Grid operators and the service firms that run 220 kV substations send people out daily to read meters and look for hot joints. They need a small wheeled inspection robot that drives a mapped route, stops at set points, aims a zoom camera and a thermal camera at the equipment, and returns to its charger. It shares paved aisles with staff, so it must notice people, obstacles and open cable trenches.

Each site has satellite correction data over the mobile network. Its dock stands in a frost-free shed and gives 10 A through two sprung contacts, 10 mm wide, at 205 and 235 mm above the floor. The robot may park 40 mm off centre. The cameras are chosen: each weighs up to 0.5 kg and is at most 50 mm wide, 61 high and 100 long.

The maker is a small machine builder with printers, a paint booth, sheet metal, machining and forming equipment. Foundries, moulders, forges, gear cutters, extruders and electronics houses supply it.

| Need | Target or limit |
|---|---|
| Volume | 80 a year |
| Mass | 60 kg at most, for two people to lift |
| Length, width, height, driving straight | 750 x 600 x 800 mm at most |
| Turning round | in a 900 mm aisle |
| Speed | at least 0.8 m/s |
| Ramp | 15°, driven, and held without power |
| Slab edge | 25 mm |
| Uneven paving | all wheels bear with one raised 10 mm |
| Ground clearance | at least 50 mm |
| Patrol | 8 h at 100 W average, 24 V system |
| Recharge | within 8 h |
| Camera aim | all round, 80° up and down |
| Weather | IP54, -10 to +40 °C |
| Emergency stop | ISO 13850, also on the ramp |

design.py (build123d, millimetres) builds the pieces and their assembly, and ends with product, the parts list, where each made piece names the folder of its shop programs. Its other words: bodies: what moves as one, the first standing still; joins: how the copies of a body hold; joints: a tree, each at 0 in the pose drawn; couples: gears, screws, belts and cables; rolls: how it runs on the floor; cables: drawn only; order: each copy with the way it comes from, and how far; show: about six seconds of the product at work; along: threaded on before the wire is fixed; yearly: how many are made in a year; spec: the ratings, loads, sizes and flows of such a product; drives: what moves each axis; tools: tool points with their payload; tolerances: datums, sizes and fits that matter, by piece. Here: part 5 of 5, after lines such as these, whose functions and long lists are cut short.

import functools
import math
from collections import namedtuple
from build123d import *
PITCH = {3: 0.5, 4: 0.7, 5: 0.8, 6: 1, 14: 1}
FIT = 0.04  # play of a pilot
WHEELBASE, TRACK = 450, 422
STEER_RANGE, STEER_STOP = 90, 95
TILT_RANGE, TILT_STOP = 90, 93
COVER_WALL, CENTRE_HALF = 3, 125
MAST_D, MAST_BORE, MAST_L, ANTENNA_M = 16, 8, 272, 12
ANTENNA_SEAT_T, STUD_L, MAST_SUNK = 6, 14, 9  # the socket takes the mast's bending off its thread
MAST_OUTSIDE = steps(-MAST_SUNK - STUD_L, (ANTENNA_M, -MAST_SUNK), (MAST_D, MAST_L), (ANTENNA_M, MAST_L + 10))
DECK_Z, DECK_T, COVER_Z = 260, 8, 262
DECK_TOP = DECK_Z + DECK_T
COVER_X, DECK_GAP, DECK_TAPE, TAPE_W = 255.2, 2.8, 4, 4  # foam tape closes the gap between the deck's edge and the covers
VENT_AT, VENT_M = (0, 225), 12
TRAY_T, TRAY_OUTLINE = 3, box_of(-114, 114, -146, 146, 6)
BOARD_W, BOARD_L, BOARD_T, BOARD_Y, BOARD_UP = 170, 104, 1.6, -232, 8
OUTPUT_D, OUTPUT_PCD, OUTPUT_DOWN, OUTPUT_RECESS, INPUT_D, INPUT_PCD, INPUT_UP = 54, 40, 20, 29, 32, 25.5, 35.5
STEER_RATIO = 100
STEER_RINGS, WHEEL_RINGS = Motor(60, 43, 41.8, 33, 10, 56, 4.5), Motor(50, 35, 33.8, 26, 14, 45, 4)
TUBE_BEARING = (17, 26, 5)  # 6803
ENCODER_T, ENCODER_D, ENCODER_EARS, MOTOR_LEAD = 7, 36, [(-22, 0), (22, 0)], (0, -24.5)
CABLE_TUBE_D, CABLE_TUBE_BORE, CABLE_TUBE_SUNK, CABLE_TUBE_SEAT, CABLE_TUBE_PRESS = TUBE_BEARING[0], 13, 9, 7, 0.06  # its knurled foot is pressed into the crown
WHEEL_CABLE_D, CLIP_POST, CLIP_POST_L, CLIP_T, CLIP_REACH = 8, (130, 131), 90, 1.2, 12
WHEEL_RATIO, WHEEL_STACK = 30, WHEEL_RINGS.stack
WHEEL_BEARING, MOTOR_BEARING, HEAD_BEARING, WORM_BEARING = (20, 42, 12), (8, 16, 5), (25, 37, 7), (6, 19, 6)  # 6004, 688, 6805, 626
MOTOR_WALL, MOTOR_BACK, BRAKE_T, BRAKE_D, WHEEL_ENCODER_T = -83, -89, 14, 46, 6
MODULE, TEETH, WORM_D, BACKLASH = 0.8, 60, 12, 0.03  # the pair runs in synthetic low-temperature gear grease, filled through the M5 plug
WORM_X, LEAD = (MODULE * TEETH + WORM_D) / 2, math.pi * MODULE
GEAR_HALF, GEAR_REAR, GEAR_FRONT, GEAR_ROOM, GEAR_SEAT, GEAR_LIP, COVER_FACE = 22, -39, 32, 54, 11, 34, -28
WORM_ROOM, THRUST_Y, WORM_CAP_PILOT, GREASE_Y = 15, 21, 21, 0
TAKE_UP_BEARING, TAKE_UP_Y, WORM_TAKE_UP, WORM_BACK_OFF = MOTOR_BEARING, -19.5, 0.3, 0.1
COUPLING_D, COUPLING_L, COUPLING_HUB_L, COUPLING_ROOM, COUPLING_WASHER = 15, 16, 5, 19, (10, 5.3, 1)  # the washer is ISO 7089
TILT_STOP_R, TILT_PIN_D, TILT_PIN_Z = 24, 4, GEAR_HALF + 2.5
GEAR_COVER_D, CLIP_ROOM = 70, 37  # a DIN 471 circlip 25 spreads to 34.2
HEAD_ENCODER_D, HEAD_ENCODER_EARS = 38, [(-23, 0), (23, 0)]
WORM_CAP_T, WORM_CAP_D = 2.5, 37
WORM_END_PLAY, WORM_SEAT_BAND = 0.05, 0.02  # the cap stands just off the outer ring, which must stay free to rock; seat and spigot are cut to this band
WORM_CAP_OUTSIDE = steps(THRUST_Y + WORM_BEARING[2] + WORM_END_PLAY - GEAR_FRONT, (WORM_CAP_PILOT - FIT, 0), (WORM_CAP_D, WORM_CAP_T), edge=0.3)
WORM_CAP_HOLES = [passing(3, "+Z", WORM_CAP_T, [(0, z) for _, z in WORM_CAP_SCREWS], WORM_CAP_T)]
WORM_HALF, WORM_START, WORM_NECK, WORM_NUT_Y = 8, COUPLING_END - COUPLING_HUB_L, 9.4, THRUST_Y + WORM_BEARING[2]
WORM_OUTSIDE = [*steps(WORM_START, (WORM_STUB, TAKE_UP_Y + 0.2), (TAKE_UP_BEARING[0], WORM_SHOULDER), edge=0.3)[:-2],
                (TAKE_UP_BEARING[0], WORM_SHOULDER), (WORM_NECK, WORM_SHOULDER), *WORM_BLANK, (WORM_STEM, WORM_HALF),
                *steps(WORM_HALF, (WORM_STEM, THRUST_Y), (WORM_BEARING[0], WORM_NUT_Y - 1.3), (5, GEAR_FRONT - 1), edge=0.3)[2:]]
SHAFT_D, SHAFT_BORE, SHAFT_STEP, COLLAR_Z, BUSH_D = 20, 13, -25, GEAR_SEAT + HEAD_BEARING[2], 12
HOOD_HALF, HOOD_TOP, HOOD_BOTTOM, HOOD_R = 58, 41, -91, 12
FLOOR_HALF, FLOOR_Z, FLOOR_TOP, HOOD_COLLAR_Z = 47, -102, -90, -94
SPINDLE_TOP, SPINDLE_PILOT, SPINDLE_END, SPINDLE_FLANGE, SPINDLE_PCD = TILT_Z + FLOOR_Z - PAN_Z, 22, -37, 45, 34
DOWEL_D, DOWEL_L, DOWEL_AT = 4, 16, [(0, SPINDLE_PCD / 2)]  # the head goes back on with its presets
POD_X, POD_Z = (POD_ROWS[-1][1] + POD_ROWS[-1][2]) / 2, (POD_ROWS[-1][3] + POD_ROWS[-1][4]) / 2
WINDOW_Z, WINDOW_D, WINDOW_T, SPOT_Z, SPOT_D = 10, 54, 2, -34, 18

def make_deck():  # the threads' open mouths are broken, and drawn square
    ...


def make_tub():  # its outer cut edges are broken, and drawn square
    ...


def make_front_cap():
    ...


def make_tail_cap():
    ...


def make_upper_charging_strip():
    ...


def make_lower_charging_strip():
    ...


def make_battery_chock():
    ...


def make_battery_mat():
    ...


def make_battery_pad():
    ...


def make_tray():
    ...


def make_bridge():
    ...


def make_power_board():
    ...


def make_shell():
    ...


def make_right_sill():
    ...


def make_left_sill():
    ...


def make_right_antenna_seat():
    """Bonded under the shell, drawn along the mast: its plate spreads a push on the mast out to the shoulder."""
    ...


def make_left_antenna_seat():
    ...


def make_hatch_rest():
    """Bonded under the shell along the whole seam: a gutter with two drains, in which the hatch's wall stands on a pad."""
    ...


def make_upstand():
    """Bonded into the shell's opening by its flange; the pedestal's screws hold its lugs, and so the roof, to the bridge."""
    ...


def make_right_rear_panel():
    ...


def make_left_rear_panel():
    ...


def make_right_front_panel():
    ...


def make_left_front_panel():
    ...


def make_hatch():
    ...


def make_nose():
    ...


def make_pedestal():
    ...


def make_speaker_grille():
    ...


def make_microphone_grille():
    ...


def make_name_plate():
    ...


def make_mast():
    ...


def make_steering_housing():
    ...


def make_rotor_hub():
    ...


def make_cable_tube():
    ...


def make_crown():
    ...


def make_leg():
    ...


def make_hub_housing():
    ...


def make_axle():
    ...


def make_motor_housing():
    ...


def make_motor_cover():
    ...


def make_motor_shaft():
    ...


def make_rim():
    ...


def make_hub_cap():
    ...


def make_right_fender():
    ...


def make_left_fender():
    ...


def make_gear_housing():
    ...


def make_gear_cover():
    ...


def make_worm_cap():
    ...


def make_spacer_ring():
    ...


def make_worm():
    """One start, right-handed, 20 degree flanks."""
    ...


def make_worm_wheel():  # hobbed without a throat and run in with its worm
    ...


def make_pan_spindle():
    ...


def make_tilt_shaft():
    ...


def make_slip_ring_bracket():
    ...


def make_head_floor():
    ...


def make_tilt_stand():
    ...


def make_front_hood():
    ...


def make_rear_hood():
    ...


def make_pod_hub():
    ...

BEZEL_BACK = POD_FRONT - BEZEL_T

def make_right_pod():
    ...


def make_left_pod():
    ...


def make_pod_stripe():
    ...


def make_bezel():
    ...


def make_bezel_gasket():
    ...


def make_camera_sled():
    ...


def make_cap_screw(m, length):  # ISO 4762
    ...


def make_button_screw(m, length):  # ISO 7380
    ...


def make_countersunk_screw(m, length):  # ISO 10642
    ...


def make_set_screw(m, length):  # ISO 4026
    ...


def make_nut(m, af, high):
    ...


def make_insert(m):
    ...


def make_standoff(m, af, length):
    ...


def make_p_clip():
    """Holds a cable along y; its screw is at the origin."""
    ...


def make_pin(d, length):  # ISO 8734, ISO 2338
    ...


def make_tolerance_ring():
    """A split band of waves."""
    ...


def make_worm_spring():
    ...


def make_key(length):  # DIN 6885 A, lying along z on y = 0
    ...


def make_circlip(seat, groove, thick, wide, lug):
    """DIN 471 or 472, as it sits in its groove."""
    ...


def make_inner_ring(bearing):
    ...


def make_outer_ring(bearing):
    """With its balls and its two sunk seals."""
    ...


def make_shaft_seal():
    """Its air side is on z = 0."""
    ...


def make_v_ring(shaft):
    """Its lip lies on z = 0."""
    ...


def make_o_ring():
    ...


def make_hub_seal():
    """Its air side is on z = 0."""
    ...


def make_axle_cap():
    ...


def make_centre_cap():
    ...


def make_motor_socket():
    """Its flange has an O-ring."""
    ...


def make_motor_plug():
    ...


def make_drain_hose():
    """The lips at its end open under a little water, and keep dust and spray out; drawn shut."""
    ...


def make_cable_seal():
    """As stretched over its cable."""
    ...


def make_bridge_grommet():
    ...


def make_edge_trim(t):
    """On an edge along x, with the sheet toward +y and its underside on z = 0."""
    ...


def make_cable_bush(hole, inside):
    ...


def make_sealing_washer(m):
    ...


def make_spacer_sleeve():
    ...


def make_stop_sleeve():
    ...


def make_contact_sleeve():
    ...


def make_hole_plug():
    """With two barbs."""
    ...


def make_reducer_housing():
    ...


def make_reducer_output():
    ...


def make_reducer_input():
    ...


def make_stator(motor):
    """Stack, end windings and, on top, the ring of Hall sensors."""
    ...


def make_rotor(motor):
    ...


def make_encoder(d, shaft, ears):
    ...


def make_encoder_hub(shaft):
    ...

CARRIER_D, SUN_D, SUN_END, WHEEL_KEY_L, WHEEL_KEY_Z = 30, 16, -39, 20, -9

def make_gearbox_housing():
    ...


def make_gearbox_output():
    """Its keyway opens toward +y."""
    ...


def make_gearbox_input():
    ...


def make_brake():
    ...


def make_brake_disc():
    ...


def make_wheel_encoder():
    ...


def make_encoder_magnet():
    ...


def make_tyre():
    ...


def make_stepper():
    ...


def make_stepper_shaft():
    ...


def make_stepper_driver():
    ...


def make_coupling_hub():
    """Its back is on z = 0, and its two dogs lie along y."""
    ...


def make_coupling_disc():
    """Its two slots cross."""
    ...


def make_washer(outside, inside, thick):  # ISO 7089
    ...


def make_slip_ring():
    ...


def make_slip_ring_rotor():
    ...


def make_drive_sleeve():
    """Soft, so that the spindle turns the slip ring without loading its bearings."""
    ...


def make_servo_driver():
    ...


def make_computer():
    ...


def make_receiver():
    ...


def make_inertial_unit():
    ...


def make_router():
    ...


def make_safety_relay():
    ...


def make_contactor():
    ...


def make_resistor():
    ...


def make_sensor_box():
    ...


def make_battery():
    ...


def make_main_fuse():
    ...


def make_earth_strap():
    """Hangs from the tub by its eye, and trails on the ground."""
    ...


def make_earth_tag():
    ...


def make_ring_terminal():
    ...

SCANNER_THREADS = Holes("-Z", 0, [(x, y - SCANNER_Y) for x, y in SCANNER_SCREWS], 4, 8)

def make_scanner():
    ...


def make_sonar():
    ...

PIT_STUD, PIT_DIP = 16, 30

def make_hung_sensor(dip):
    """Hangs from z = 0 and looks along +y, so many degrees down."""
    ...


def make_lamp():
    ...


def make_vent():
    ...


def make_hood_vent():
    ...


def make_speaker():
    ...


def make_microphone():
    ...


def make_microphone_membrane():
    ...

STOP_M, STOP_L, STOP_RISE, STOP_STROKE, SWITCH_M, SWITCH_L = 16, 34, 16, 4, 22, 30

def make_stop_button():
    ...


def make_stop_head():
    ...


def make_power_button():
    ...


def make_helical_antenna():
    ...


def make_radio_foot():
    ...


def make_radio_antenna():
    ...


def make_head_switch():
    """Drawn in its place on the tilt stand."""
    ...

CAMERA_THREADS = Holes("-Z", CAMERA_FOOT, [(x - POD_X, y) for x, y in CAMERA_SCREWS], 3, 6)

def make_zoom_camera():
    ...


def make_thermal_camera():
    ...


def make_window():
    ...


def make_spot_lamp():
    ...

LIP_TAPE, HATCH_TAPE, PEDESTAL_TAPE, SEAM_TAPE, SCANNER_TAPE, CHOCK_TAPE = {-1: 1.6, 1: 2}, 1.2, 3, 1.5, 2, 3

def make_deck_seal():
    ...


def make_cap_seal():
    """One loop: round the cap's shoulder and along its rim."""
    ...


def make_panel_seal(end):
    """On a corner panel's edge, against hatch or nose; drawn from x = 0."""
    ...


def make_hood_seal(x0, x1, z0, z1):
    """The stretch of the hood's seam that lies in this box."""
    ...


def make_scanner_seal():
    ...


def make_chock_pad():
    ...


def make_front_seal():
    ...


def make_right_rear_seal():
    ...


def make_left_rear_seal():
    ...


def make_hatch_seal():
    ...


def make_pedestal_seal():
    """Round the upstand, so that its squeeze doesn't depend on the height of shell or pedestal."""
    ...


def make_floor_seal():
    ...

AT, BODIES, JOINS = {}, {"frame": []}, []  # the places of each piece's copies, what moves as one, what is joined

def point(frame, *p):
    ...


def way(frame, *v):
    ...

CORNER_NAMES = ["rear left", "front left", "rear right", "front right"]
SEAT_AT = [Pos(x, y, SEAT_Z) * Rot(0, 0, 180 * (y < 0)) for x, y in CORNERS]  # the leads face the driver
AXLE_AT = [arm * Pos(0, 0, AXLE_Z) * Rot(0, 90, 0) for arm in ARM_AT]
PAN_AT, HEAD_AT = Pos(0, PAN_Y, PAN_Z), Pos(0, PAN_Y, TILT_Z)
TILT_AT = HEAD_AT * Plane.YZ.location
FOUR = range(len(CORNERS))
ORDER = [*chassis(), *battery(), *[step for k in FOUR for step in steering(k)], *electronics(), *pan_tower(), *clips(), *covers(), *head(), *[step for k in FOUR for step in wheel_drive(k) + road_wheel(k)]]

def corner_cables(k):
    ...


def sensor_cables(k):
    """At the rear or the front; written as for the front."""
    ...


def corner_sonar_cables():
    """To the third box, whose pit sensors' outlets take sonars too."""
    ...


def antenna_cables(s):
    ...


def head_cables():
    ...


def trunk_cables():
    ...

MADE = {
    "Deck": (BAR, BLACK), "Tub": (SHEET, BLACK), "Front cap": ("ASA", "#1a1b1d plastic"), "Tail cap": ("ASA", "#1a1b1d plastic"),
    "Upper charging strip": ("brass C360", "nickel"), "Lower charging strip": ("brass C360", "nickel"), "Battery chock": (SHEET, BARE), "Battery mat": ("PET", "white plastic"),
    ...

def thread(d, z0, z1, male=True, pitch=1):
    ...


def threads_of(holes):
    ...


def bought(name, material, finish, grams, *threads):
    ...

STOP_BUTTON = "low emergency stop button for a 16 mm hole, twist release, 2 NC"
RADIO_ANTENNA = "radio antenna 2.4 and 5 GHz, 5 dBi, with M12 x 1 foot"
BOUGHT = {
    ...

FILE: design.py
    "Contactor": bought("DC contactor 24 V 80 A, with mirror contact and coil suppressor", "PA6", "black plastic", 150),
    "Sensor box": bought("sensor controller board in a case, 12 V, CAN, 8 channels", "PA6", "grey plastic", 55), "Head switch": bought("Ethernet switch 3 ports with CAN gateway, 24 V 2 W", "aluminium", "grey paint", 25),
    "Standoff": bought("brass board standoff M3, 8 high, with stud", "brass", "brass", 1.8, thread(3, 0, -6, pitch=0.5), thread(3, BOARD_UP, BOARD_UP - 6, False, 0.5)),
    **{name: bought(f"self-adhesive EPDM foam tape {w} x {t}", "foam", "light grey foam" if "hood" in name else "black foam", grams) for name, w, t, grams in (
        ("Front seal", TAPE_W, LIP_TAPE[1], 1), ("Left rear seal", TAPE_W, LIP_TAPE[-1], 0.3), ("Right rear seal", TAPE_W, LIP_TAPE[-1], 0.3), ("Hatch seal", TAPE_W, HATCH_TAPE, 0.3),
        ("Pedestal seal", TAPE_W, PEDESTAL_TAPE, 1.5), ("Deck seal", DECK_TOP - COVER_Z, DECK_TAPE, 8), ("Cap seal", COVER_WALL, SEAM_TAPE, 0.5), ("Front panel seal", COVER_WALL, HATCH_TAPE, 0.1),
        ("Rear panel seal", COVER_WALL, HATCH_TAPE, 0.1), ("Upper hood seal", TAPE_W, SEAM_TAPE, 0.1), ("Lower hood seal", TAPE_W, SEAM_TAPE, 0.1),
        ("Scanner seal", TAPE_W, SCANNER_TAPE, 0.2), ("Floor seal", TAPE_W, SEAM_TAPE, 0.3), ("Chock pad", 30, CHOCK_TAPE, 1.3))},
    "Spacer sleeve": bought("spacer sleeve 6 x 4.3 x 4", "stainless steel", "stainless steel", 0.4), "Ring terminal": bought("bare ring terminal 2.5 mm2, M3", "copper", "tin", 1),
    "Laser scanner": bought("2D laser scanner 12 V 2 W, 25 m", "PC", "black plastic", 150, *threads_of(SCANNER_THREADS)),
    "Ultrasonic sensor": bought("sealed ultrasonic sensor 16, 5 V", "PBT", "#2a2c2f plastic", 8),
    "Pit sensor": bought("infrared distance sensor 5 V, M8 stud", "aluminium", "#2f5f9e paint", 14, thread(8, 0, PIT_STUD, pitch=1.25)),
    "Side sonar": bought("sealed ultrasonic sensor 5 V, angled, M8 stud", "PBT", "#2a2c2f plastic", 10, thread(8, 0, PIT_STUD, pitch=1.25)),
    "Hood vent": bought("membrane vent M8", "PA6", "#b9bec2 plastic", 1, thread(8, 0, -9, pitch=1.25)),
    "Lamp strip": bought("sealed LED strip 12 V 1 W", "PC", "#5a626b plastic", 3), "Vent": bought("membrane vent M12 x 1", "PA6", "black plastic", 3, thread(VENT_M, 0, -11)),
    "Speaker": bought("weatherproof loudspeaker 40, 8 ohm, 2 W", "steel", "black", 9), "Microphone": bought("electret microphone capsule 10 x 5", "aluminium", "aluminium", 1),
    "Microphone membrane": bought("self-adhesive acoustic membrane seal 20, waterproof, on a foam ring", "foam", "black foam", 0.1),
    "Emergency stop button": bought(STOP_BUTTON, "PA6", "black plastic", 10, thread(STOP_M, 0, -9.5)), "Emergency stop head": bought(STOP_BUTTON, "PA6", "#d23a55 plastic", 6),
    "Power button": bought("sealed latching power button for a 22 mm hole, 24 V 5 A", "stainless steel", "#d9dcdc paint", 30, thread(SWITCH_M, 0, -16)),
    "Panel nut M16x1": bought("panel nut M16 x 1", "brass", "nickel", 3, thread(STOP_M, 0, 3, False)), "Panel nut M22x1": bought("panel nut M22 x 1", "brass", "nickel", 4, thread(SWITCH_M, 0, 3, False)),
    "Satellite antenna": bought("helical multi-band GNSS antenna, M12 x 1", "PC", "#1a1b1d plastic", 25, thread(ANTENNA_M, 0, 11, False)),
    "Radio antenna foot": bought(RADIO_ANTENNA, "brass", "chrome", 40, thread(ANTENNA_M, 0, -STUD_L)), "Radio antenna": bought(RADIO_ANTENNA, "glass fibre", "#9db2c4 plastic", 35),
    "Zoom camera": bought("25x zoom network camera 24 V 5 W", "aluminium", "black paint", 330, *threads_of(CAMERA_THREADS)),
    "Thermal camera": bought("thermal network camera 640 x 512, 24 V 3 W", "aluminium", "black paint", 250, *threads_of(CAMERA_THREADS)),
    "Glass window": bought("coated glass window 54 x 2, with a demisting film 24 V 2 W", "glass", "clear", 11), "Germanium window": bought("coated germanium window 54 x 2", "germanium", "#2b2733 paint", 24),
    "Spot lamp": bought("sealed LED spot lamp 18, 24 V 1 W", "aluminium", "aluminium", 8),
}
PIECES = {**{name: {"folder": name.lower().replace(" ", "_"), "material": material, "finish": finish} for name, (material, finish) in MADE.items()}, **BOUGHT}
for name in ("Bore circlip 42", "Shaft circlip 20", "Shaft circlip 25", "Tolerance ring"):
    PIECES[name]["flexible"] = True
PIECES["Worm"]["threads"] = [thread(5, WORM_NUT_Y, WORM_OUTSIDE[-1][1], pitch=PITCH[5])]
PIECES["Mast"]["threads"] = [thread(ANTENNA_M, -MAST_SUNK - 2, MAST_OUTSIDE[0][1]), thread(ANTENNA_M, MAST_L + 2, MAST_OUTSIDE[-1][1])]
SEAT_LAND = (WORM_ROOM + WORM_BEARING[1]) / 4  # radius at which seat and cap face the worm bearing's outer ring
TOLERANCES = {"Gear housing": {"datums": [[-GEAR_COVER_D / 2, 0, -GEAR_HALF], [0, GEAR_FRONT, 0], [0, 0, GEAR_SEAT + HEAD_BEARING[2] / 2]],
                               "features": [{"at": [WORM_X, THRUST_Y, SEAT_LAND], "place": WORM_SEAT_BAND}]},
              "Worm cap": {"datums": [[(WORM_CAP_PILOT + WORM_CAP_D) / 4, 0, 0], [(WORM_CAP_PILOT - FIT) / 2, 0, -WORM_CAP_T], [*WORM_CAP_HOLES[0].at[0], WORM_CAP_T / 2]],
                           "features": [{"at": [SEAT_LAND, 0, WORM_CAP_OUTSIDE[0][1]], "place": WORM_SEAT_BAND}]}}


def hinge(name, on, moves, frame, span=0, axis=(0, 0, 1)):
    return {"name": name, "type": "hinge", "on": on, "moves": moves, "at": point(frame, 0, 0, 0), "axis": way(frame, *axis), **({"range": [-span, span]} if span else {})}


JOINTS, COUPLES, DRIVES = [], [], []
for n, (name, seat, axle) in enumerate(zip(CORNER_NAMES, SEAT_AT, AXLE_AT), 1):
    arm, steer, wheel, forward = f"{name} arm", f"{name} steering", f"{name} wheel", (0, 0, -math.copysign(1, axle.position.X))
    JOINTS += [hinge(steer, "frame", arm, seat, STEER_RANGE), hinge(f"{steer} rotor", "frame", f"{steer} rotor", seat),
               hinge(wheel, arm, wheel, axle, axis=forward), hinge(f"{wheel} rotor", arm, f"{wheel} rotor", axle * Pos(0, 0, MOTOR_WALL), axis=forward)]
    COUPLES += [{"follows": f"{steer} rotor", "drive": steer, "ratio": -STEER_RATIO, "between": [f"Steering reducer input-{n}", f"Steering reducer output-{n}"], "unit": True},
                {"follows": f"{wheel} rotor", "drive": wheel, "ratio": WHEEL_RATIO, "between": [f"Wheel gearbox input-{n}", f"Wheel gearbox output-{n}"], "unit": True}]
    DRIVES += [{"joint": steer, "by": [f"Steering motor stator-{n}", f"Steering motor rotor-{n}"], "rated": 7.8, "peak": 28, "speed": 90},
               {"joint": wheel, "by": [f"Wheel motor stator-{n}", f"Wheel motor rotor-{n}"], "rated": 8, "peak": 20, "speed": 520, "brake": True}]
for n, (name, on, moves, at, span, speed) in enumerate((("pan", "frame", "head", PAN_AT, 0, 60), ("tilt", "head", "pods", TILT_AT, TILT_RANGE, 40)), 1):
    JOINTS += [hinge(name, on, moves, at, span), hinge(f"{name} worm", on, f"{name} worm", at * Pos(WORM_X, 0, 0), axis=(0, 1, 0))]
    COUPLES.append({"follows": f"{name} worm", "drive": name, "ratio": -TEETH, "between": [f"Worm-{n}", f"Worm wheel-{n}"]})
    DRIVES.append({"joint": name, "by": [f"Stepper motor-{n}", f"Stepper shaft-{n}"], "rated": 3, "peak": 5, "speed": speed})

SPOT_TURN = round(math.degrees(math.atan2(WHEELBASE, TRACK)))


def steered(*angles):
    return {f"{name} steering": angle for name, angle in zip(CORNER_NAMES, angles)}


def copies_of(piece, places):
    return [place * piece for place in places]


if __name__ == "__main__":
    assembly = Compound(children=[
        *copies_of(make_deck(), AT["Deck"]),  # Deck
        *copies_of(make_tub(), AT["Tub"]),  # Tub
        *copies_of(make_front_cap(), AT["Front cap"]),  # Front cap
        *copies_of(make_tail_cap(), AT["Tail cap"]),  # Tail cap
        *copies_of(make_upper_charging_strip(), AT["Upper charging strip"]),  # Upper charging strip
        *copies_of(make_lower_charging_strip(), AT["Lower charging strip"]),  # Lower charging strip
        *copies_of(make_battery_chock(), AT["Battery chock"]),  # Battery chock
        *copies_of(make_battery_mat(), AT["Battery mat"]),  # Battery mat
        *copies_of(make_battery_pad(), AT["Battery pad"]),  # Battery pad
        *copies_of(make_tray(), AT["Tray"]),  # Tray
        *copies_of(make_bridge(), AT["Bridge"]),  # Bridge
        *copies_of(make_power_board(), AT["Power board"]),  # Power board
        *copies_of(make_shell(), AT["Shell"]),  # Shell
        *copies_of(make_right_sill(), AT["Right sill"]),  # Right sill
        *copies_of(make_left_sill(), AT["Left sill"]),  # Left sill
        *copies_of(make_right_antenna_seat(), AT["Right antenna seat"]),  # Right antenna seat
        *copies_of(make_left_antenna_seat(), AT["Left antenna seat"]),  # Left antenna seat
        *copies_of(make_right_rear_panel(), AT["Right rear panel"]),  # Right rear panel
        *copies_of(make_left_rear_panel(), AT["Left rear panel"]),  # Left rear panel
        *copies_of(make_right_front_panel(), AT["Right front panel"]),  # Right front panel
        *copies_of(make_left_front_panel(), AT["Left front panel"]),  # Left front panel
        *copies_of(make_hatch(), AT["Hatch"]),  # Hatch
        *copies_of(make_nose(), AT["Nose"]),  # Nose
        *copies_of(make_pedestal(), AT["Pedestal"]),  # Pedestal
        *copies_of(make_speaker_grille(), AT["Speaker grille"]),  # Speaker grille
        *copies_of(make_microphone_grille(), AT["Microphone grille"]),  # Microphone grille
        *copies_of(make_name_plate(), AT["Name plate"]),  # Name plate
        *copies_of(make_mast(), AT["Mast"]),  # Mast
        *copies_of(make_steering_housing(), AT["Steering housing"]),  # Steering housing
        *copies_of(make_rotor_hub(), AT["Rotor hub"]),  # Rotor hub
        *copies_of(make_cable_tube(), AT["Cable tube"]),  # Cable tube
        *copies_of(make_crown(), AT["Crown"]),  # Crown
        *copies_of(make_leg(), AT["Leg"]),  # Leg
        *copies_of(make_hub_housing(), AT["Hub housing"]),  # Hub housing
        *copies_of(make_axle(), AT["Axle"]),  # Axle
        *copies_of(make_motor_housing(), AT["Motor housing"]),  # Motor housing
        *copies_of(make_motor_cover(), AT["Motor cover"]),  # Motor cover
        *copies_of(make_motor_shaft(), AT["Motor shaft"]),  # Motor shaft
        *copies_of(make_rim(), AT["Rim"]),  # Rim
        *copies_of(make_hub_cap(), AT["Hub cap"]),  # Hub cap
        *copies_of(make_right_fender(), AT["Right fender"]),  # Right fender
        *copies_of(make_left_fender(), AT["Left fender"]),  # Left fender
        *copies_of(make_gear_housing(), AT["Gear housing"]),  # Gear housing
        *copies_of(make_gear_cover(), AT["Gear cover"]),  # Gear cover
        *copies_of(make_worm_cap(), AT["Worm cap"]),  # Worm cap
        *copies_of(make_spacer_ring(), AT["Spacer ring"]),  # Spacer ring
        *copies_of(make_worm(), AT["Worm"]),  # Worm
        *copies_of(make_worm_wheel(), AT["Worm wheel"]),  # Worm wheel
        *copies_of(make_pan_spindle(), AT["Pan spindle"]),  # Pan spindle
        *copies_of(make_tilt_shaft(), AT["Tilt shaft"]),  # Tilt shaft
        *copies_of(make_slip_ring_bracket(), AT["Slip ring bracket"]),  # Slip ring bracket
        *copies_of(make_head_floor(), AT["Head floor"]),  # Head floor
        *copies_of(make_tilt_stand(), AT["Tilt stand"]),  # Tilt stand
        *copies_of(make_front_hood(), AT["Front hood"]),  # Front hood
        *copies_of(make_pod_hub(), AT["Pod hub"]),  # Pod hub
        *copies_of(make_right_pod(), AT["Right pod"]),  # Right pod
        *copies_of(make_left_pod(), AT["Left pod"]),  # Left pod
        *copies_of(make_pod_stripe(), AT["Pod stripe"]),  # Pod stripe
        *copies_of(make_bezel(), AT["Bezel"]),  # Bezel
        *copies_of(make_bezel_gasket(), AT["Bezel gasket"]),  # Bezel gasket
        *copies_of(make_camera_sled(), AT["Camera sled"]),  # Camera sled
        *copies_of(make_rear_hood(), AT["Rear hood"]),  # Rear hood
        *copies_of(make_hatch_rest(), AT["Hatch rest"]),  # Hatch rest
        *copies_of(make_upstand(), AT["Upstand"]),  # Upstand
        *copies_of(make_cap_screw(5, 8), AT["Cap screw M5x8"]),  # Cap screw M5x8
        *copies_of(make_insert(4), AT["Insert M4x6"]),  # Insert M4x6
        *copies_of(make_nut(12, 18, 6), AT["Thin nut M12x1"]),  # Thin nut M12x1
        *copies_of(make_button_screw(4, 8), AT["Button screw M4x8"]),  # Button screw M4x8
        *copies_of(make_cap_screw(6, 12), AT["Cap screw M6x12"]),  # Cap screw M6x12
        *copies_of(make_nut(8, 13, 4), AT["Thin nut M8"]),  # Thin nut M8
        *copies_of(make_cap_screw(3, 10), AT["Cap screw M3x10"]),  # Cap screw M3x10
        *copies_of(make_cap_screw(3, 8), AT["Cap screw M3x8"]),  # Cap screw M3x8
        *copies_of(make_cap_screw(3, 18), AT["Cap screw M3x18"]),  # Cap screw M3x18
        *copies_of(make_cap_screw(6, 20), AT["Cap screw M6x20"]),  # Cap screw M6x20
        *copies_of(make_button_screw(3, 8), AT["Button screw M3x8"]),  # Button screw M3x8
        *copies_of(make_cap_screw(3, 12), AT["Cap screw M3x12"]),  # Cap screw M3x12
        *copies_of(make_set_screw(3, 3), AT["Set screw M3x3"]),  # Set screw M3x3
        *copies_of(make_cap_screw(3, 6), AT["Cap screw M3x6"]),  # Cap screw M3x6
        *copies_of(make_nut(3, 5.5, 2.4), AT["Nut M3"]),  # Nut M3
        *copies_of(make_nut(5, 8, 2.5), AT["Thin nut M5"]),  # Thin nut M5
        *copies_of(make_cap_screw(3, 50), AT["Cap screw M3x50"]),  # Cap screw M3x50
        *copies_of(make_set_screw(3, 5), AT["Set screw M3x5"]),  # Set screw M3x5
        *copies_of(make_washer(*COUPLING_WASHER), AT["Washer M5"]),  # Washer M5
        *copies_of(make_set_screw(5, 6), AT["Set screw M5x6"]),  # Set screw M5x6
        *copies_of(make_cap_screw(4, 10), AT["Cap screw M4x10"]),  # Cap screw M4x10
        *copies_of(make_cap_screw(3, 5), AT["Cap screw M3x5"]),  # Cap screw M3x5
        *copies_of(make_cap_screw(5, 12), AT["Cap screw M5x12"]),  # Cap screw M5x12

        *copies_of(make_cap_screw(4, 12), AT["Cap screw M4x12"]),  # Cap screw M4x12
        *copies_of(make_cap_screw(4, 6), AT["Cap screw M4x6"]),  # Cap screw M4x6
        *copies_of(make_cap_screw(4, 16), AT["Cap screw M4x16"]),  # Cap screw M4x16
        *copies_of(make_insert(3), AT["Insert M3x5"]),  # Insert M3x5
        *copies_of(make_countersunk_screw(4, 12), AT["Countersunk screw M4x12"]),  # Countersunk screw M4x12
        *copies_of(make_countersunk_screw(3, 10), AT["Countersunk screw M3x10"]),  # Countersunk screw M3x10
        *copies_of(make_cap_screw(4, 75), AT["Cap screw M4x75"]),  # Cap screw M4x75
        *copies_of(make_button_screw(3, 25), AT["Button screw M3x25"]),  # Button screw M3x25
        *copies_of(make_button_screw(3, 6), AT["Button screw M3x6"]),  # Button screw M3x6
        *copies_of(make_cap_screw(5, 16), AT["Cap screw M5x16"]),  # Cap screw M5x16
        *copies_of(make_cap_screw(6, 16), AT["Cap screw M6x16"]),  # Cap screw M6x16
        *copies_of(make_outer_ring(WHEEL_BEARING), AT["Wheel bearing outer ring"]),  # Wheel bearing outer ring
        *copies_of(make_inner_ring(WHEEL_BEARING), AT["Wheel bearing inner ring"]),  # Wheel bearing inner ring
        *copies_of(make_outer_ring(MOTOR_BEARING), AT["Motor bearing outer ring"]),  # Motor bearing outer ring
        *copies_of(make_inner_ring(MOTOR_BEARING), AT["Motor bearing inner ring"]),  # Motor bearing inner ring
        *copies_of(make_outer_ring(HEAD_BEARING), AT["Head bearing outer ring"]),  # Head bearing outer ring
        *copies_of(make_inner_ring(HEAD_BEARING), AT["Head bearing inner ring"]),  # Head bearing inner ring
        *copies_of(make_outer_ring(WORM_BEARING), AT["Worm bearing outer ring"]),  # Worm bearing outer ring
        *copies_of(make_inner_ring(WORM_BEARING), AT["Worm bearing inner ring"]),  # Worm bearing inner ring
        *copies_of(make_outer_ring(TAKE_UP_BEARING), AT["Take-up bearing outer ring"]),  # Take-up bearing outer ring
        *copies_of(make_inner_ring(TAKE_UP_BEARING), AT["Take-up bearing inner ring"]),  # Take-up bearing inner ring
        *copies_of(make_o_ring(), AT["O-ring"]),  # O-ring
        *copies_of(make_pin(TILT_PIN_D, 20), AT["Stop pin"]),  # Stop pin
        *copies_of(make_reducer_housing(), AT["Steering reducer housing"]),  # Steering reducer housing
        *copies_of(make_reducer_output(), AT["Steering reducer output"]),  # Steering reducer output
        *copies_of(make_reducer_input(), AT["Steering reducer input"]),  # Steering reducer input
        *copies_of(make_stator(STEER_RINGS), AT["Steering motor stator"]),  # Steering motor stator
        *copies_of(make_rotor(STEER_RINGS), AT["Steering motor rotor"]),  # Steering motor rotor
        *copies_of(make_encoder(ENCODER_D, CABLE_TUBE_D, ENCODER_EARS), AT["Steering encoder"]),  # Steering encoder
        *copies_of(make_encoder_hub(CABLE_TUBE_D), AT["Steering encoder hub"]),  # Steering encoder hub
        *copies_of(make_gearbox_housing(), AT["Wheel gearbox housing"]),  # Wheel gearbox housing
        *copies_of(make_gearbox_output(), AT["Wheel gearbox output"]),  # Wheel gearbox output
        *copies_of(make_gearbox_input(), AT["Wheel gearbox input"]),  # Wheel gearbox input
        *copies_of(make_stator(WHEEL_RINGS), AT["Wheel motor stator"]),  # Wheel motor stator
        *copies_of(make_rotor(WHEEL_RINGS), AT["Wheel motor rotor"]),  # Wheel motor rotor
        *copies_of(make_brake(), AT["Brake"]),  # Brake
        *copies_of(make_brake_disc(), AT["Brake disc"]),  # Brake disc
        *copies_of(make_wheel_encoder(), AT["Wheel encoder"]),  # Wheel encoder
        *copies_of(make_encoder_magnet(), AT["Encoder magnet"]),  # Encoder magnet
        *copies_of(make_shaft_seal(), AT["Shaft seal"]),  # Shaft seal
        *copies_of(make_v_ring(SPINDLE_FLANGE), AT["V-ring"]),  # V-ring
        *copies_of(make_cable_bush(BUSH_D, 10), AT["Cable bush"]),  # Cable bush
        *copies_of(make_cable_bush(CABLE_TUBE_BORE, 11.5), AT["Tube bush"]),  # Tube bush
        *copies_of(make_sealing_washer(8), AT["Sealing washer 8"]),  # Sealing washer 8
        *copies_of(make_sealing_washer(12), AT["Sealing washer 12"]),  # Sealing washer 12
        *copies_of(make_sealing_washer(16), AT["Sealing washer 16"]),  # Sealing washer 16
        *copies_of(make_sealing_washer(22), AT["Sealing washer 22"]),  # Sealing washer 22
        *copies_of(make_cable_seal(), AT["Cable seal"]),  # Cable seal
        *copies_of(make_bridge_grommet(), AT["Bridge grommet"]),  # Bridge grommet
        *copies_of(make_hub_seal(), AT["Hub seal"]),  # Hub seal
        *copies_of(make_drive_sleeve(), AT["Drive sleeve"]),  # Drive sleeve
        *copies_of(make_edge_trim(DECK_T), AT["Deck trim"]),  # Deck trim
        *copies_of(make_edge_trim(TRAY_T), AT["Tray trim"]),  # Tray trim
        *copies_of(make_stop_sleeve(), AT["Stop sleeve"]),  # Stop sleeve
        *copies_of(make_contact_sleeve(), AT["Contact sleeve"]),  # Contact sleeve
        *copies_of(make_hole_plug(), AT["Hole plug"]),  # Hole plug
        *copies_of(make_circlip(42, 44.5, 1.75, 4.1, 5.9), AT["Bore circlip 42"]),  # Bore circlip 42
        *copies_of(make_circlip(20, 19, 1.2, 2.6, 4), AT["Shaft circlip 20"]),  # Shaft circlip 20
        *copies_of(make_circlip(25, 23.9, 1.2, 3, 4.4), AT["Shaft circlip 25"]),  # Shaft circlip 25
        *copies_of(make_key(WHEEL_KEY_L), AT["Key 4x20"]),  # Key 4x20
        *copies_of(make_tyre(), AT["Tyre"]),  # Tyre
        *copies_of(make_stepper(), AT["Stepper motor"]),  # Stepper motor
        *copies_of(make_stepper_shaft(), AT["Stepper shaft"]),  # Stepper shaft
        *copies_of(make_stepper_driver(), AT["Stepper driver"]),  # Stepper driver
        *copies_of(make_coupling_hub(), AT["Coupling hub"]),  # Coupling hub
        *copies_of(make_coupling_disc(), AT["Coupling disc"]),  # Coupling disc
        *copies_of(make_encoder(HEAD_ENCODER_D, SHAFT_D, HEAD_ENCODER_EARS), AT["Head encoder"]),  # Head encoder
        *copies_of(make_encoder_hub(SHAFT_D - FIT), AT["Head encoder hub"]),  # Head encoder hub
        *copies_of(make_slip_ring(), AT["Slip ring"]),  # Slip ring
        *copies_of(make_slip_ring_rotor(), AT["Slip ring rotor"]),  # Slip ring rotor
        *copies_of(make_battery(), AT["Battery"]),  # Battery
        *copies_of(make_servo_driver(), AT["Servo driver"]),  # Servo driver
        *copies_of(make_computer(), AT["Computer"]),  # Computer
        *copies_of(make_receiver(), AT["RTK receiver"]),  # RTK receiver
        *copies_of(make_inertial_unit(), AT["Inertial unit"]),  # Inertial unit
        *copies_of(make_router(), AT["Router"]),  # Router
        *copies_of(make_safety_relay(), AT["Safety relay"]),  # Safety relay
        *copies_of(make_contactor(), AT["Contactor"]),  # Contactor
        *copies_of(make_sensor_box(), AT["Sensor box"]),  # Sensor box
        *copies_of(make_head_switch(), AT["Head switch"]),  # Head switch
        *copies_of(make_standoff(3, 5.5, BOARD_UP), AT["Standoff"]),  # Standoff
        *copies_of(make_front_seal(), AT["Front seal"]),  # Front seal
        *copies_of(make_left_rear_seal(), AT["Left rear seal"]),  # Left rear seal
        *copies_of(make_right_rear_seal(), AT["Right rear seal"]),  # Right rear seal
        *copies_of(make_hatch_seal(), AT["Hatch seal"]),  # Hatch seal
        *copies_of(make_pedestal_seal(), AT["Pedestal seal"]),  # Pedestal seal
        *copies_of(make_deck_seal(), AT["Deck seal"]),  # Deck seal
        *copies_of(make_cap_seal(), AT["Cap seal"]),  # Cap seal
        *copies_of(make_panel_seal(1), AT["Front panel seal"]),  # Front panel seal
        *copies_of(make_panel_seal(-1), AT["Rear panel seal"]),  # Rear panel seal
        *copies_of(make_hood_seal(-HOOD_HALF, HOOD_HALF, 0, HOOD_TOP), AT["Upper hood seal"]),  # Upper hood seal
        *copies_of(make_hood_seal(FLOOR_HALF + 1, HOOD_HALF, HOOD_BOTTOM, 0), AT["Lower hood seal"]),  # Lower hood seal
        *copies_of(make_scanner_seal(), AT["Scanner seal"]),  # Scanner seal
        *copies_of(make_chock_pad(), AT["Chock pad"]),  # Chock pad
        *copies_of(make_spacer_sleeve(), AT["Spacer sleeve"]),  # Spacer sleeve
        *copies_of(make_ring_terminal(), AT["Ring terminal"]),  # Ring terminal
        *copies_of(make_scanner(), AT["Laser scanner"]),  # Laser scanner
        *copies_of(make_sonar(), AT["Ultrasonic sensor"]),  # Ultrasonic sensor
        *copies_of(make_hung_sensor(PIT_DIP), AT["Pit sensor"]),  # Pit sensor
        *copies_of(make_lamp(), AT["Lamp strip"]),  # Lamp strip
        *copies_of(make_vent(), AT["Vent"]),  # Vent
        *copies_of(make_speaker(), AT["Speaker"]),  # Speaker
        *copies_of(make_microphone(), AT["Microphone"]),  # Microphone
        *copies_of(make_microphone_membrane(), AT["Microphone membrane"]),  # Microphone membrane
        *copies_of(make_stop_button(), AT["Emergency stop button"]),  # Emergency stop button
        *copies_of(make_stop_head(), AT["Emergency stop head"]),  # Emergency stop head
        *copies_of(make_power_button(), AT["Power button"]),  # Power button
        *copies_of(make_nut(STOP_M, 19, 3), AT["Panel nut M16x1"]),  # Panel nut M16x1
        *copies_of(make_nut(SWITCH_M, 25, 3), AT["Panel nut M22x1"]),  # Panel nut M22x1
        *copies_of(make_helical_antenna(), AT["Satellite antenna"]),  # Satellite antenna
        *copies_of(make_radio_foot(), AT["Radio antenna foot"]),  # Radio antenna foot
        *copies_of(make_radio_antenna(), AT["Radio antenna"]),  # Radio antenna
        *copies_of(make_zoom_camera(), AT["Zoom camera"]),  # Zoom camera
        *copies_of(make_thermal_camera(), AT["Thermal camera"]),  # Thermal camera
        *copies_of(make_window(), AT["Glass window"]),  # Glass window
        *copies_of(make_window(), AT["Germanium window"]),  # Germanium window
        *copies_of(make_spot_lamp(), AT["Spot lamp"]),  # Spot lamp
        *copies_of(make_button_screw(4, 12), AT["Button screw M4x12"]),  # Button screw M4x12
        *copies_of(make_nut(4, 7, 3.2), AT["Nut M4"]),  # Nut M4
        *copies_of(make_set_screw(6, 6), AT["Set screw M6x6"]),  # Set screw M6x6
        *copies_of(make_outer_ring(TUBE_BEARING), AT["Tube bearing outer ring"]),  # Tube bearing outer ring
        *copies_of(make_inner_ring(TUBE_BEARING), AT["Tube bearing inner ring"]),  # Tube bearing inner ring
        *copies_of(make_pin(DOWEL_D, DOWEL_L), AT["Head dowel"]),  # Head dowel
        *copies_of(make_v_ring(OUTPUT_D), AT["Crown V-ring"]),  # Crown V-ring
        *copies_of(make_axle_cap(), AT["Axle cap"]),  # Axle cap
        *copies_of(make_centre_cap(), AT["Centre cap"]),  # Centre cap
        *copies_of(make_motor_socket(), AT["Motor socket"]),  # Motor socket
        *copies_of(make_motor_plug(), AT["Motor plug"]),  # Motor plug
        *copies_of(make_p_clip(), AT["Cable clip"]),  # Cable clip
        *copies_of(make_standoff(4, 7, CLIP_POST_L), AT["Clip post"]),  # Clip post
        *copies_of(make_drain_hose(), AT["Drain hose"]),  # Drain hose
        *copies_of(make_earth_strap(), AT["Earth strap"]),  # Earth strap
        *copies_of(make_earth_tag(), AT["Earth tag"]),  # Earth tag
        *copies_of(make_tolerance_ring(), AT["Tolerance ring"]),  # Tolerance ring
        *copies_of(make_worm_spring(), AT["Worm spring"]),  # Worm spring
        *copies_of(make_main_fuse(), AT["Main fuse"]),  # Main fuse
        *copies_of(make_resistor(), AT["Precharge resistor"]),  # Precharge resistor
        *copies_of(make_hung_sensor(0), AT["Side sonar"]),  # Side sonar
        *copies_of(make_hood_vent(), AT["Hood vent"]),  # Hood vent
        *copies_of(make_floor_seal(), AT["Floor seal"]),  # Floor seal
    ])

product = {
    "name": "Outdoor substation inspection robot with four steered wheels",
    "yearly": 80,
    "pieces": PIECES,
    "bodies": BODIES,
    # "glue" is also said of self-adhesive tapes, and of the sealant under pieces that screws or a thread hold: deck, charging strips, masts, radio feet and pod hubs
    # "press" is also said of the inserts, which are melted in, and of tyres, V-rings, bushes, hoses, plugs and the drive sleeve, which grip by their stretch
    # Bearing seats that are drawn at the ring's own size are k6 on the shaft and H7 in the housing, where a circlip or cap holds the ring
    "joins": JOINS,
    # The controller keeps backward, sideways and turning moves to 0.2 m/s, since the scanner only looks ahead
    "joints": JOINTS,
    "couples": COUPLES,
    "drives": DRIVES,
    "tolerances": TOLERANCES,
    "tools": [{"on": "Zoom camera-1", "at": point(HEAD_AT, POD_X, BEZEL_BACK - 3, WINDOW_Z), "payload_kg": 0.5}],
    "rolls": {"along": [0, 1, 0], "wheels": [[f"{name} wheel", f"Tyre-{n}"] for n, name in enumerate(CORNER_NAMES, 1)]},
    # Rails
    #   Battery, 25.6 V, 61 A peak: battery -> 75 A fuse on its pole -> power board. The dock feeds it with 10 A by the two strips, a 15 A fuse and two diodes: 6 h with the computer running.
    #   Drives, 25.6 V, 58 A peak: battery rail -> two contactors in series -> power board -> a 15 A fuse and a cable for each servo driver (14 A peak), and a 2 A fuse for pan and tilt.
    #   Auxiliary, 25.6 V, 5 A: battery rail -> 5 A fuse -> power button -> safety relay, converter and, by a 2 A fuse and the slip ring, the cameras.
    #   12 V, 5 A, of which 3.6 A are drawn: converter on the power board -> computer (which feeds receiver, inertial unit, scanner and sensor boxes) and router.
    #   No lead fits another rail's outlet: 12 V is on Mini-Fit, pan and tilt on two-row Micro-Fit, the head on one-row Micro-Fit, the relay on JST XA, the power button on JST VH.
    #   Earth: both masts -> deck -> tub -> trailing strap. Battery minus meets the deck at one standoff of the board.
    # Consumers
    #   Wheel motor (10 A peak), its brake and its encoder: the corner's servo driver, by one hybrid cable through the steering tube and a plug on the motor's cover.
    #   Steering motor (6 A peak in its phases, 4 A from the rail) and steering encoder: the same driver, by a cable each. The drivers hang on one CAN line.
    #   Pan stepper and encoder: the driver on the motor's back, with a supply and a CAN cable.
    #   Tilt stepper and encoder: their driver, fed by two rings of its own, with CAN from the head switch.
    #   Cameras, their lamps and the window's heater: slip ring -> head switch -> tilt shaft, on wire-to-board plugs of 8 x 4 that pass its bushes.
    #   Ultrasonic sensors, pit sensors and lamp strips, at the ends and the sides: two sensor boxes. Ultrasonic sensors at the corners: the third. Scanner, speaker, microphone: computer.
    #   Battery: its gauge gives the computer charge, current and temperature over CAN.
    #   Stop button: both channels to the safety relay, which drops both contactors, so that all ten drives are cut from the battery.
    #   The relay's lead at the far end of the drivers' bus opens their two safe-torque-off channels, which the bus cables carry: the brakes close even while the wheels feed the rail downhill.
    #   The relay takes the operator's reset only while both mirror contacts are shut. It closes the first contactor, and the second once the resistor has charged the rail.
    # The wheel's cable is threaded from below before its crimped contacts go into the driver's plug. Other plugs, glands of the bought units and cable ties are not drawn
    "cables": [*trunk_cables(), *[c for k in FOUR for c in corner_cables(k)], *sensor_cables(0), *sensor_cables(1), *corner_sonar_cables(), *antenna_cables(-1), *antenna_cables(1), *head_cables()],
    # All screws carry a dry locking patch, since liquid thread lock cracks ASA. The shell lifts off after head and pedestal; battery, board, wheel drives and pods come out without that.
    "order": ORDER,
    "show": [{"move": {"roll": 500}, "seconds": 1.6}, {"move": {"pan": 70, "tilt": 45}, "seconds": 1.2}, {"move": {"pan": -110, "tilt": -30}, "seconds": 1.6},
             {"move": {**steered(SPOT_TURN, -SPOT_TURN, -SPOT_TURN, SPOT_TURN), "pan": 0, "tilt": 0}, "seconds": 1}, {"move": steered(90, 90, 90, 90), "seconds": 1},
             {"move": steered(0, 0, 0, 0), "seconds": 0.8}, {"move": {"roll": 0}, "seconds": 1.2}],
    "spec": {"grams": 50000, "volts": 24, "watts": 100, "run_hours": 8, "ip": 54, "use": "outdoor"},
}
